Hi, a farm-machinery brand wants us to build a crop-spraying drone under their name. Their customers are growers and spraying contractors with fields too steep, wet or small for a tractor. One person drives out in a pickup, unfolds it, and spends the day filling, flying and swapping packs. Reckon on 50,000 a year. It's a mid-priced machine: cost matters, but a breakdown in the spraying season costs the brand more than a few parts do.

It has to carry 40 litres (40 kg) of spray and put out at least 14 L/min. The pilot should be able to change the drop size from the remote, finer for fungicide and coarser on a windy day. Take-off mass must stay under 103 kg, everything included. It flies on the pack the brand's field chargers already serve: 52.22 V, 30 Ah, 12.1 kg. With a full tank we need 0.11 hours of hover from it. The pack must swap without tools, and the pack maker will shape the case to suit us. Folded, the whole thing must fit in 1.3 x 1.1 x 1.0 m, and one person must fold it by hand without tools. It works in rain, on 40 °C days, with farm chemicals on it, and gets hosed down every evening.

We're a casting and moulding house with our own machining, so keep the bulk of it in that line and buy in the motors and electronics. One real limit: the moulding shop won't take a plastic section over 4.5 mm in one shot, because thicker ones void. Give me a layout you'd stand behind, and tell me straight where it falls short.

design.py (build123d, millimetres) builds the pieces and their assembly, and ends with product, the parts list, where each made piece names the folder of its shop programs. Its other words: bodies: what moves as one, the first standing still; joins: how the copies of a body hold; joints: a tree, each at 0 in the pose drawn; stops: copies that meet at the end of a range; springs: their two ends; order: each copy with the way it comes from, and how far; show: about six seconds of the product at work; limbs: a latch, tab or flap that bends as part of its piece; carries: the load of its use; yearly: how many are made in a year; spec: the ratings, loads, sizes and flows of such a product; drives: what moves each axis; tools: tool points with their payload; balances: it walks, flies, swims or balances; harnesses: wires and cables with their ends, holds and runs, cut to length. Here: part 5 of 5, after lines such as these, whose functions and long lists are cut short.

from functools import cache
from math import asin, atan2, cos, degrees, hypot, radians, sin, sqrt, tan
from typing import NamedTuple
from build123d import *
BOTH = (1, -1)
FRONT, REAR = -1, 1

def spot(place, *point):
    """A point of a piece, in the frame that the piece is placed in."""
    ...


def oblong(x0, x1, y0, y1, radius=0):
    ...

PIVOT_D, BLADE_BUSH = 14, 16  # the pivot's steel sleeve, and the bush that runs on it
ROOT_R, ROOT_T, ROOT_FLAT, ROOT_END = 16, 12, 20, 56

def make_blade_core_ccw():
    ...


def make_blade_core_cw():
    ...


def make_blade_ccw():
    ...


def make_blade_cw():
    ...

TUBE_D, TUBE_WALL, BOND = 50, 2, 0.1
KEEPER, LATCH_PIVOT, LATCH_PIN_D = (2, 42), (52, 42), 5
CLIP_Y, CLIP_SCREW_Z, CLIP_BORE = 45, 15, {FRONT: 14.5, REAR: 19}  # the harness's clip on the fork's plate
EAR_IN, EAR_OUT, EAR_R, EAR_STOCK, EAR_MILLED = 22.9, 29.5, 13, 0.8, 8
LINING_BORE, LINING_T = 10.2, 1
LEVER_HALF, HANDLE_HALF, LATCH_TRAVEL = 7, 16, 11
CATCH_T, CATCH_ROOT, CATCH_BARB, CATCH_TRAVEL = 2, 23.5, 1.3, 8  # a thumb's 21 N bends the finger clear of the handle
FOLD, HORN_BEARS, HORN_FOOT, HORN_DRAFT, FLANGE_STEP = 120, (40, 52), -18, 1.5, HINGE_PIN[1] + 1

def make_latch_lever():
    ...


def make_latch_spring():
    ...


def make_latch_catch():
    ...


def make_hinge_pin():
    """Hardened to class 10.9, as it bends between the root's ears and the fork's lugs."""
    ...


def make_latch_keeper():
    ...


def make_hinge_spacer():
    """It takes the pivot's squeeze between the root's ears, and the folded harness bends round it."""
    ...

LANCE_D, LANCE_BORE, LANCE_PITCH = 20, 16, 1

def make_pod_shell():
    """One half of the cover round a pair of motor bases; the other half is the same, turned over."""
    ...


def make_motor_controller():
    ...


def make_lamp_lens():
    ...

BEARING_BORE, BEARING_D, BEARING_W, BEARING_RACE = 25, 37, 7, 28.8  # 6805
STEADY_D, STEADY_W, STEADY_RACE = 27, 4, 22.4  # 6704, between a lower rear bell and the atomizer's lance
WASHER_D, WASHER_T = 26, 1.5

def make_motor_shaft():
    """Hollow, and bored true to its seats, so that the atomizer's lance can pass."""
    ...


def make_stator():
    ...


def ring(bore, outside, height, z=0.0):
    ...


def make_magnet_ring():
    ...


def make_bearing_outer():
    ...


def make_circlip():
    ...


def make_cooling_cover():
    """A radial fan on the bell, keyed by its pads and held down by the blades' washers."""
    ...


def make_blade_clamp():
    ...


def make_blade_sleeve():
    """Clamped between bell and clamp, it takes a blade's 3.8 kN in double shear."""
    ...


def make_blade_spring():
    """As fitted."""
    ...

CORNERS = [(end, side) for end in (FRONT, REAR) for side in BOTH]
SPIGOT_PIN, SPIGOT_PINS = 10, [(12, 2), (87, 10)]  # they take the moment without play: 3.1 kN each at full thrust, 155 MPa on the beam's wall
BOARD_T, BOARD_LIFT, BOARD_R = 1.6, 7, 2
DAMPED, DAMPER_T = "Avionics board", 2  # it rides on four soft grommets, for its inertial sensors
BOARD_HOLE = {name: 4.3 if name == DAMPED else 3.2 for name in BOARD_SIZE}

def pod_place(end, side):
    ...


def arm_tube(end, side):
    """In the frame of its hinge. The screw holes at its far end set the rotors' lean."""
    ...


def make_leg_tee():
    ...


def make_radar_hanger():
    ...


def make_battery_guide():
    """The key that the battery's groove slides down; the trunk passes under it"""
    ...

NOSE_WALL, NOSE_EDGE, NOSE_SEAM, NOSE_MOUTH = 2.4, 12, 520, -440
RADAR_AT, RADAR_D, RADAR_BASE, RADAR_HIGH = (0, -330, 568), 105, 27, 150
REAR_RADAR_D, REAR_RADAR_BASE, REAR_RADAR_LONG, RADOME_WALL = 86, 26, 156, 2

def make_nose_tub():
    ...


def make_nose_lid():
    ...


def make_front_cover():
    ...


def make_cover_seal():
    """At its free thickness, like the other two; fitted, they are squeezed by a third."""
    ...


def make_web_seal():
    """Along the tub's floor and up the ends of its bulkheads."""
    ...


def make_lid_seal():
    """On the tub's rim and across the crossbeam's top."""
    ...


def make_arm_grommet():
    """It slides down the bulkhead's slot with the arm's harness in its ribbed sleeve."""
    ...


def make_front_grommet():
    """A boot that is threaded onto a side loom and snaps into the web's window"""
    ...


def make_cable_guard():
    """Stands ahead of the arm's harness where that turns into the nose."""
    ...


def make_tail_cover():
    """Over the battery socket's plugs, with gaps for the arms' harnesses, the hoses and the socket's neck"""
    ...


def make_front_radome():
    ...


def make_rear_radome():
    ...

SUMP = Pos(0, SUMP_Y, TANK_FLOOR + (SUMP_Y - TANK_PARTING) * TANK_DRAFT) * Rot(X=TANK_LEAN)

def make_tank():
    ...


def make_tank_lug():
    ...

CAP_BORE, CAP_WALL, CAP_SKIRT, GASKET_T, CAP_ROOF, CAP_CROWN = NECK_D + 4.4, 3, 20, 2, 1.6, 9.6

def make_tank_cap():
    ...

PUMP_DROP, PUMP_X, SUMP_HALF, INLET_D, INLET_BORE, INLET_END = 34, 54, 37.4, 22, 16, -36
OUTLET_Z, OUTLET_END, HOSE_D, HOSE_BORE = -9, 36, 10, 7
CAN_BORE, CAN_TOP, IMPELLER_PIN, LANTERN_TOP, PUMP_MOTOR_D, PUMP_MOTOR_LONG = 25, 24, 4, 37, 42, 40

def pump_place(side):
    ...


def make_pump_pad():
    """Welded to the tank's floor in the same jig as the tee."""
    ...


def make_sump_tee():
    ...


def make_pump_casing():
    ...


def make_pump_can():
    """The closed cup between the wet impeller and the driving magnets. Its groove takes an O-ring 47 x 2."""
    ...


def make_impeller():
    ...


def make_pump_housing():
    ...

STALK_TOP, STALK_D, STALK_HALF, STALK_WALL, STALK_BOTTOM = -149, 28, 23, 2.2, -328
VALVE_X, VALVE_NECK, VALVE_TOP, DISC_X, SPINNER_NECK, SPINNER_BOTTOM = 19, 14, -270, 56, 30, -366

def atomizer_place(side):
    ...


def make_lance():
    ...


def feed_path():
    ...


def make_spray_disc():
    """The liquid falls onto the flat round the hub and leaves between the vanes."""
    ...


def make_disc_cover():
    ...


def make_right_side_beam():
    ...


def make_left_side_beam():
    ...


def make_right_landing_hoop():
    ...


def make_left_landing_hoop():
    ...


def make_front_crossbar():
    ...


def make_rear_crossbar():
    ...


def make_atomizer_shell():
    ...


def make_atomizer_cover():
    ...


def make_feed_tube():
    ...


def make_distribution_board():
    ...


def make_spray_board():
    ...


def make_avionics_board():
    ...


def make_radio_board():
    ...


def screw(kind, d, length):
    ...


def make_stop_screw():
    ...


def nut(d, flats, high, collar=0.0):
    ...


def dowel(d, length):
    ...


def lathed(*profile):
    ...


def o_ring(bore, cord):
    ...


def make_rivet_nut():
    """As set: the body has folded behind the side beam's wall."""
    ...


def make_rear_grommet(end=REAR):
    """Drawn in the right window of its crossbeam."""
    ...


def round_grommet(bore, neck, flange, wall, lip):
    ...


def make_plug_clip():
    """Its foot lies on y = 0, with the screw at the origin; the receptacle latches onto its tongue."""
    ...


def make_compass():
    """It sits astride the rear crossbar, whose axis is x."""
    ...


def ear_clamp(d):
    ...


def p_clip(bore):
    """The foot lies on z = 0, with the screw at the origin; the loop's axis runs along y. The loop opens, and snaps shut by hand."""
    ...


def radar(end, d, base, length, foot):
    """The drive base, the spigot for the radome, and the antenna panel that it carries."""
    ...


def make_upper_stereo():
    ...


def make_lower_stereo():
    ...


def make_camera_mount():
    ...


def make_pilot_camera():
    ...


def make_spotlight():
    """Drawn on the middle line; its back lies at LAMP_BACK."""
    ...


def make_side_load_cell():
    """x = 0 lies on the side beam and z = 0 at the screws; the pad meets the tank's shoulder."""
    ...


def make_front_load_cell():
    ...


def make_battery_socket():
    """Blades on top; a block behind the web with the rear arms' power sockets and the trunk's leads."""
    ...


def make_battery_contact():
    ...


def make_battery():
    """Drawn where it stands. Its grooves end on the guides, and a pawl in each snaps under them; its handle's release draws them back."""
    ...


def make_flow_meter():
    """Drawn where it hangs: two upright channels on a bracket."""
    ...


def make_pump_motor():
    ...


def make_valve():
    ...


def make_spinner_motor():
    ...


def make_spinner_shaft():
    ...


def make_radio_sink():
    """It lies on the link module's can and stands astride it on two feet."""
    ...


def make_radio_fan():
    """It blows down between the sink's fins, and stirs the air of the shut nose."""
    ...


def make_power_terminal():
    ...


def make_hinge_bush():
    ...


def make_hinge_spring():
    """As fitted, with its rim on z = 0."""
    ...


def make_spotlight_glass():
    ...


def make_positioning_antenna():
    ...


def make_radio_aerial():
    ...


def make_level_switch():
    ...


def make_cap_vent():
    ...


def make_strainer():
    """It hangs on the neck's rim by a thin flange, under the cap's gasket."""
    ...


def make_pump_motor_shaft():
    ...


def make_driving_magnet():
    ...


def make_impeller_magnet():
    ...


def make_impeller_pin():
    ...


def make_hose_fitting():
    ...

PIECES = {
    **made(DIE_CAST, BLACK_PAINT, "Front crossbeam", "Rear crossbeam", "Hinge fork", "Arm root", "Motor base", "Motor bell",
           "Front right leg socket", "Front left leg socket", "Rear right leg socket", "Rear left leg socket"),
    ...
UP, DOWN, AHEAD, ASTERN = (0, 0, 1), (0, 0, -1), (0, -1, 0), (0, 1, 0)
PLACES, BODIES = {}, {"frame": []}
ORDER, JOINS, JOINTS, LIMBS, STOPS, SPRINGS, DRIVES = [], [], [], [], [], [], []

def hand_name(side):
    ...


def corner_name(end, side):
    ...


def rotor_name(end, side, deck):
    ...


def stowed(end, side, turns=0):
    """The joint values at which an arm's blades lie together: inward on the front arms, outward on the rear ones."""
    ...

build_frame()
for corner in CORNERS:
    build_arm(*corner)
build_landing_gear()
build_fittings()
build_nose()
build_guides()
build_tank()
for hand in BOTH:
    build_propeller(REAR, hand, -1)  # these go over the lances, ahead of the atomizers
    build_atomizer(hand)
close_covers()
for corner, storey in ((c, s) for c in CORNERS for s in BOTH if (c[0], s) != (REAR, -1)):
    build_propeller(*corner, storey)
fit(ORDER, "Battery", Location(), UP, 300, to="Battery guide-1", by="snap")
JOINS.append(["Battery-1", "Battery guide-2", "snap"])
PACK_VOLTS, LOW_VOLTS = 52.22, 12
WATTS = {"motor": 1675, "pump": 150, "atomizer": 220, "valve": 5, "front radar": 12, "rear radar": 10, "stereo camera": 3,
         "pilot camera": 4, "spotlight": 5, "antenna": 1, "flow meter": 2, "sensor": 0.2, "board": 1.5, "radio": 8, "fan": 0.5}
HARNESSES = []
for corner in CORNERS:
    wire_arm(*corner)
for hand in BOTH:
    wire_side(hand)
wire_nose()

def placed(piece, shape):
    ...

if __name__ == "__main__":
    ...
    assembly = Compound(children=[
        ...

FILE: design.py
        *placed("Right side beam", make_right_side_beam()),  # Right side beam
        *placed("Left side beam", make_left_side_beam()),  # Left side beam
        *placed("Right landing hoop", make_right_landing_hoop()),  # Right landing hoop
        *placed("Left landing hoop", make_left_landing_hoop()),  # Left landing hoop
        *placed("Front crossbar", make_front_crossbar()),  # Front crossbar
        *placed("Rear crossbar", make_rear_crossbar()),  # Rear crossbar
        *placed("Lance", make_lance()),  # Lance
        *placed("Latch lever", make_latch_lever()),  # Latch lever
        *placed("Blade clamp", make_blade_clamp()),  # Blade clamp
        *placed("Latch spring", make_latch_spring()),  # Latch spring
        *placed("Motor shaft", make_motor_shaft()),  # Motor shaft
        *placed("Hinge pin", make_hinge_pin()),  # Hinge pin
        *placed("Latch keeper", make_latch_keeper()),  # Latch keeper
        *placed("Feed tube", make_feed_tube()),  # Feed tube
        *placed("Blade core CCW", make_blade_core_ccw()),  # Blade core CCW
        *placed("Blade core CW", make_blade_core_cw()),  # Blade core CW
        *placed("Blade CCW", make_blade_ccw()),  # Blade CCW
        *placed("Blade CW", make_blade_cw()),  # Blade CW
        *placed("Cooling cover", make_cooling_cover()),  # Cooling cover
        *placed("Leg tee", make_leg_tee()),  # Leg tee
        *placed("Radar hanger", make_radar_hanger()),  # Radar hanger
        *placed("Battery guide", make_battery_guide()),  # Battery guide
        *placed("Pump housing", make_pump_housing()),  # Pump housing
        *placed("Atomizer shell", make_atomizer_shell()),  # Atomizer shell
        *placed("Atomizer cover", make_atomizer_cover()),  # Atomizer cover
        *placed("Pod shell", make_pod_shell()),  # Pod shell
        *placed("Rear radome", make_rear_radome()),  # Rear radome
        *placed("Nose tub", make_nose_tub()),  # Nose tub
        *placed("Nose lid", make_nose_lid()),  # Nose lid
        *placed("Front cover", make_front_cover()),  # Front cover
        *placed("Cable guard", make_cable_guard()),  # Cable guard
        *placed("Tail cover", make_tail_cover()),  # Tail cover
        *placed("Front radome", make_front_radome()),  # Front radome
        *placed("Red lens", make_lamp_lens()),  # Red lens
        *placed("Green lens", make_lamp_lens()),  # Green lens
        *placed("Tank", make_tank()),  # Tank
        *placed("Sump tee", make_sump_tee()),  # Sump tee
        *placed("Tank cap", make_tank_cap()),  # Tank cap
        *placed("Pump casing", make_pump_casing()),  # Pump casing
        *placed("Pump can", make_pump_can()),  # Pump can
        *placed("Impeller", make_impeller()),  # Impeller
        *placed("Spray disc", make_spray_disc()),  # Spray disc
        *placed("Disc cover", make_disc_cover()),  # Disc cover
        *placed("Distribution board", make_distribution_board()),  # Distribution board
        *placed("Spray board", make_spray_board()),  # Spray board
        *placed("Avionics board", make_avionics_board()),  # Avionics board
        *placed("Radio board", make_radio_board()),  # Radio board
        *placed("Front right arm tube", arm_tube(FRONT, 1)),  # Front right arm tube
        *placed("Front left arm tube", arm_tube(FRONT, -1)),  # Front left arm tube
        *placed("Rear right arm tube", arm_tube(REAR, 1)),  # Rear right arm tube
        *placed("Rear left arm tube", arm_tube(REAR, -1)),  # Rear left arm tube
        *placed("Stator", make_stator()),  # Stator
        *placed("Magnet ring", make_magnet_ring()),  # Magnet ring
        *placed("Bearing inner ring", ring(BEARING_BORE, BEARING_RACE, BEARING_W)),  # Bearing inner ring
        *placed("Bearing outer ring", make_bearing_outer()),  # Bearing outer ring
        *placed("Circlip", make_circlip()),  # Circlip
        *placed("Lance bearing inner ring", ring(LANCE_D, STEADY_RACE, STEADY_W)),  # Lance bearing inner ring
        *placed("Lance bearing outer ring", ring(STEADY_RACE + 0.1, STEADY_D, STEADY_W)),  # Lance bearing outer ring
        *placed("Blade sleeve", make_blade_sleeve()),  # Blade sleeve
        *placed("Blade bolt", screw("ISO7380", 8, 35)),  # Blade bolt
        *placed("Blade bush", ring(PIVOT_D + 0.02, BLADE_BUSH + 0.08, ROOT_T)),  # Blade bush
        *placed("Blade washer", ring(PIVOT_D + 0.15, WASHER_D, WASHER_T)),  # Blade washer
        *placed("Blade spring", make_blade_spring()),  # Blade spring
        *placed("Hinge bush", make_hinge_bush()),  # Hinge bush
        *placed("Hinge spacer", make_hinge_spacer()),  # Hinge spacer
        *placed("Friction washer", ring(LINING_BORE, 2 * EAR_R, LINING_T)),  # Friction washer
        *placed("Hinge spring", make_hinge_spring()),  # Hinge spring
        *placed("Frame pin", dowel(SPIGOT_PIN + 0.04, 12)),  # Frame pin
        *placed("Latch pin", dowel(LATCH_PIN_D + 0.04, 26)),  # Latch pin
        *placed("Impeller pin", make_impeller_pin()),  # Impeller pin
        *placed("Thrust washer", ring(IMPELLER_PIN + 0.1, 8, 1)),  # Thrust washer
        *placed("Rivet nut", make_rivet_nut()),  # Rivet nut
        *placed("Front grommet", make_front_grommet()),  # Front grommet
        *placed("Arm grommet", make_arm_grommet()),  # Arm grommet
        *placed("Web seal", make_web_seal()),  # Web seal
        *placed("Lid seal", make_lid_seal()),  # Lid seal
        *placed("Cover seal", make_cover_seal()),  # Cover seal
        *placed("Nose vent", lathed(*oblong(0, 9.5, 0, 0.3))),  # Nose vent
        *placed("Front head grommet", ring(CLIP_BORE[FRONT], TUBE_D - 2 * TUBE_WALL - 0.1, 8, -4)),  # Front head grommet
        *placed("Rear head grommet", ring(CLIP_BORE[REAR], TUBE_D - 2 * TUBE_WALL - 0.1, 8, -4)),  # Rear head grommet
        *placed("Sensor grommet", round_grommet(2.8, 6, 9, NOSE_WALL, 1.5)),  # Sensor grommet
        *placed("Radio sink", make_radio_sink()),  # Radio sink
        *placed("Radio fan", make_radio_fan()),  # Radio fan
        *placed("Board damper", round_grommet(3, BOARD_HOLE[DAMPED], 6.5, BOARD_T, DAMPER_T)),  # Board damper
        *placed("Plug clip", make_plug_clip()),  # Plug clip
        *placed("Compass", make_compass()),  # Compass
        *placed("Rear grommet", make_rear_grommet()),  # Rear grommet
        *placed("Lock nut M4", nut(4, 7, 3.2, 5)),  # Lock nut M4
        *placed("Lock nut M6", nut(6, 10, 5.2, 7)),  # Lock nut M6
        *placed("Tank lug", make_tank_lug()),  # Tank lug
        *placed("Pump pad", make_pump_pad()),  # Pump pad
        *placed("Washer M5", ring(5.3, 10, 1)),  # Washer M5
        *placed("Washer M6", ring(6.4, 12, 1.6)),  # Washer M6
        *placed("Stop screw", make_stop_screw()),  # Stop screw
        *placed("Stop nut", nut(6, 10, 3)),  # Stop nut
        *placed("Latch catch", make_latch_catch()),  # Latch catch
        *placed("Disc nut", nut(5, 8, 4.7, 6.2)),  # Disc nut
        *placed("Cover insert", ring(4, 5, 6, -6)),  # Cover insert
        *placed("Aerial nut", nut(8, 13, 4)),  # Aerial nut
        *placed("Latch sensor", dowel(5, 34)),  # Latch sensor
        *placed("Sensor nut", nut(5, 7, 2.5)),  # Sensor nut
        *placed("Front harness clip", p_clip(CLIP_BORE[FRONT])),  # Front harness clip
        *placed("Rear harness clip", p_clip(CLIP_BORE[REAR])),  # Rear harness clip
        *placed("Motor controller", make_motor_controller()),  # Motor controller
        *placed("Battery", make_battery()),  # Battery
        *placed("Battery socket", make_battery_socket()),  # Battery socket
        *placed("Battery contact", make_battery_contact()),  # Battery contact
        *placed("Power terminal", make_power_terminal()),  # Power terminal
        *placed("Front radar", radar(FRONT, RADAR_D, RADAR_BASE, RADAR_HIGH, RADAR_D)),  # Front radar
        *placed("Rear radar", radar(REAR, REAR_RADAR_D, REAR_RADAR_BASE, REAR_RADAR_LONG, 62)),  # Rear radar
        *placed("Upper stereo camera", make_upper_stereo()),  # Upper stereo camera
        *placed("Lower stereo camera", make_lower_stereo()),  # Lower stereo camera
        *placed("Camera mount", make_camera_mount()),  # Camera mount
        *placed("Pilot camera", make_pilot_camera()),  # Pilot camera
        *placed("Spotlight", make_spotlight()),  # Spotlight
        *placed("Spotlight glass", make_spotlight_glass()),  # Spotlight glass
        *placed("Positioning antenna", make_positioning_antenna()),  # Positioning antenna
        *placed("Radio aerial", make_radio_aerial()),  # Radio aerial
        *placed("Side load cell", make_side_load_cell()),  # Side load cell
        *placed("Front load cell", make_front_load_cell()),  # Front load cell
        *placed("Flow meter", make_flow_meter()),  # Flow meter
        *placed("Level switch", make_level_switch()),  # Level switch
        *placed("Cap gasket", ring(88, CAP_BORE + 0.3, GASKET_T)),  # Cap gasket
        *placed("Cap vent", make_cap_vent()),  # Cap vent
        *placed("Strainer", make_strainer()),  # Strainer
        *placed("Pump motor", make_pump_motor()),  # Pump motor
        *placed("Pump motor shaft", make_pump_motor_shaft()),  # Pump motor shaft
        *placed("Driving magnet", make_driving_magnet()),  # Driving magnet
        *placed("Impeller magnet", make_impeller_magnet()),  # Impeller magnet
        *placed("Pump seal", o_ring(47.4, 2)),  # Pump seal
        *placed("Inlet seal", o_ring(22, 2)),  # Inlet seal
        *placed("Hose fitting", make_hose_fitting()),  # Hose fitting
        *placed("Atomizer collar", ear_clamp(STALK_D)),  # Atomizer collar
        *placed("Pump collar", ear_clamp(INLET_D + 7)),  # Pump collar
        *placed("Spray valve", make_valve()),  # Spray valve
        *placed("Atomizer motor", make_spinner_motor()),  # Atomizer motor
        *placed("Atomizer shaft", make_spinner_shaft()),  # Atomizer shaft
        *placed("Button screw M6x10", screw("ISO7380", 6, 10)),  # Button screw M6x10
        *placed("Cap screw M6x16", screw("ISO4762", 6, 16)),  # Cap screw M6x16
        *placed("Button screw M4x6", screw("ISO7380", 4, 6)),  # Button screw M4x6
        *placed("Button screw M5x12", screw("ISO7380", 5, 12)),  # Button screw M5x12
        *placed("Cap screw M5x14", screw("ISO4762", 5, 14)),  # Cap screw M5x14
        *placed("Cap screw M4x12", screw("ISO4762", 4, 12)),  # Cap screw M4x12
        *placed("Button screw M5x16", screw("ISO7380", 5, 16)),  # Button screw M5x16
        *placed("Tapping screw 3.5x16", screw("TAPPING", 3.5, 16)),  # Tapping screw 3.5x16
        *placed("Tapping screw 2.9x13", screw("TAPPING", 2.9, 13)),  # Tapping screw 2.9x13
        *placed("Cap screw M4x16", screw("ISO4762", 4, 16)),  # Cap screw M4x16
        *placed("Cap screw M4x40", screw("ISO4762", 4, 40)),  # Cap screw M4x40
        *placed("Cap screw M4x45", screw("ISO4762", 4, 45)),  # Cap screw M4x45
        *placed("Cap screw M4x35", screw("ISO4762", 4, 35)),  # Cap screw M4x35
        *placed("Button screw M4x10", screw("ISO7380", 4, 10)),  # Button screw M4x10
        *placed("Cap screw M5x12", screw("ISO4762", 5, 12)),  # Cap screw M5x12
        *placed("Button screw M5x8", screw("ISO7380", 5, 8)),  # Button screw M5x8
        *placed("Cap screw M3x8", screw("ISO4762", 3, 8)),  # Cap screw M3x8
        *placed("Tapping screw 2.9x9.5", screw("TAPPING", 2.9, 9.5)),  # Tapping screw 2.9x9.5
        *placed("Tapping screw 2.9x8", screw("TAPPING", 2.9, 8)),  # Tapping screw 2.9x8
        *placed("Button screw M4x8", screw("ISO7380", 4, 8)),  # Button screw M4x8
        *placed("Button screw M3x8", screw("ISO7380", 3, 8)),  # Button screw M3x8
        *placed("Tapping screw 2.9x16", screw("TAPPING", 2.9, 16)),  # Tapping screw 2.9x16
        *placed("Cap screw M5x35", screw("ISO4762", 5, 35)),  # Cap screw M5x35
        *placed("Cap screw M4x8", screw("ISO4762", 4, 8)),  # Cap screw M4x8
    ])


def for_corners(ends, joint, value):
    return {f"{corner_name(end, side)} {joint}": value for end, side in CORNERS if end in ends}


TURNS = 4
STOWED = {name: value for corner in CORNERS for name, value in stowed(*corner, TURNS).items()}
SPRAYING = {f"{hand_name(side)} {name}": 2880 for side in BOTH for name in ("pump", "atomizer")}
TUCK, GIVE_WAY, PARK = 179, 70, 2  # once folded, the rear blades swing back along their arms, past the front ones


def swung(end, decks, angle):
    return {rotor_name(end, side, deck): STOWED[rotor_name(end, side, deck)] + side * angle for side in BOTH for deck in decks}


SHOW = [
    {"move": {name: value for name, value in STOWED.items() if name.endswith("rotor")} | SPRAYING | {"camera tilt": 70}, "seconds": 4, "steady": True},
    {"move": STOWED | for_corners(BOTH, "catch", CATCH_TRAVEL) | {"camera tilt": 0}, "seconds": 0.6},
    {"move": for_corners(BOTH, "latch", LATCH_TRAVEL), "seconds": 0.3},
    {"move": for_corners([FRONT], "arm", FOLD), "seconds": 1.2},
    {"move": for_corners([REAR], "arm", FOLD), "seconds": 1.2},
    {"move": swung(REAR, BOTH, TUCK) | swung(FRONT, [1], GIVE_WAY), "seconds": 0.8},
    {"move": swung(FRONT, [1], PARK) | for_corners(BOTH, "latch", 0), "seconds": 0.4},
    {"move": for_corners(BOTH, "catch", 0), "seconds": 0.1},
]
# At 92 kg the rotors hover at 1,420 rpm and 9 N m; 4 kW gives 2,000 rpm and twice that thrust.
# A pump gives 8 L/min at 1.7 bar. A disc makes drops of 150 to 500 um at that flow, and of 50 um up to 2.6 L/min.
ARM_THRUST = 253  # a quarter of the 103 kg take-off limit
FLOWS = [
    {"of": "water", "bar": 2, "in": start, "out": finish, "bore": 6}
    for side in BOTH
    for start, finish in (
        (spot(SUMP, 0, 0, -2), spot(pump_place(side), 0, OUTLET_END - 2, OUTLET_Z)),
        (spot(atomizer_place(side), VALVE_X, 0, VALVE_TOP - 2), spot(atomizer_place(side), *(feed_path()[-1] @ 0.8))),
    )
]

product = {
    "name": "Agricultural spraying drone",
    "yearly": 50000,
    "pieces": PIECES,
    "bodies": BODIES,
    "joins": JOINS,
    "joints": JOINTS,
    "limbs": LIMBS,
    "stops": STOPS,
    "springs": SPRINGS,
    "drives": DRIVES,
    "tools": [{"on": "Tank-1", "at": [0, -55, 530], "payload_kg": 40}],
    "balances": True,
    "carries": [{"on": ["Tank-1"], "newtons": 392}],
    "harnesses": HARNESSES,
    "order": ORDER,
    "show": SHOW,
    "spec": {
        "grams": 52000,
        "size": [None, None, 820],
        "volts": PACK_VOLTS,
        "watts": 8 * WATTS["motor"],
        "run_hours": 0.11,
        "loads": [{"on": f"Motor mount-{k}", "newtons": ARM_THRUST, "way": UP, "at": pod_place(*corner).position} for k, corner in enumerate(CORNERS, 1)],
        "flows": FLOWS,
    },
}
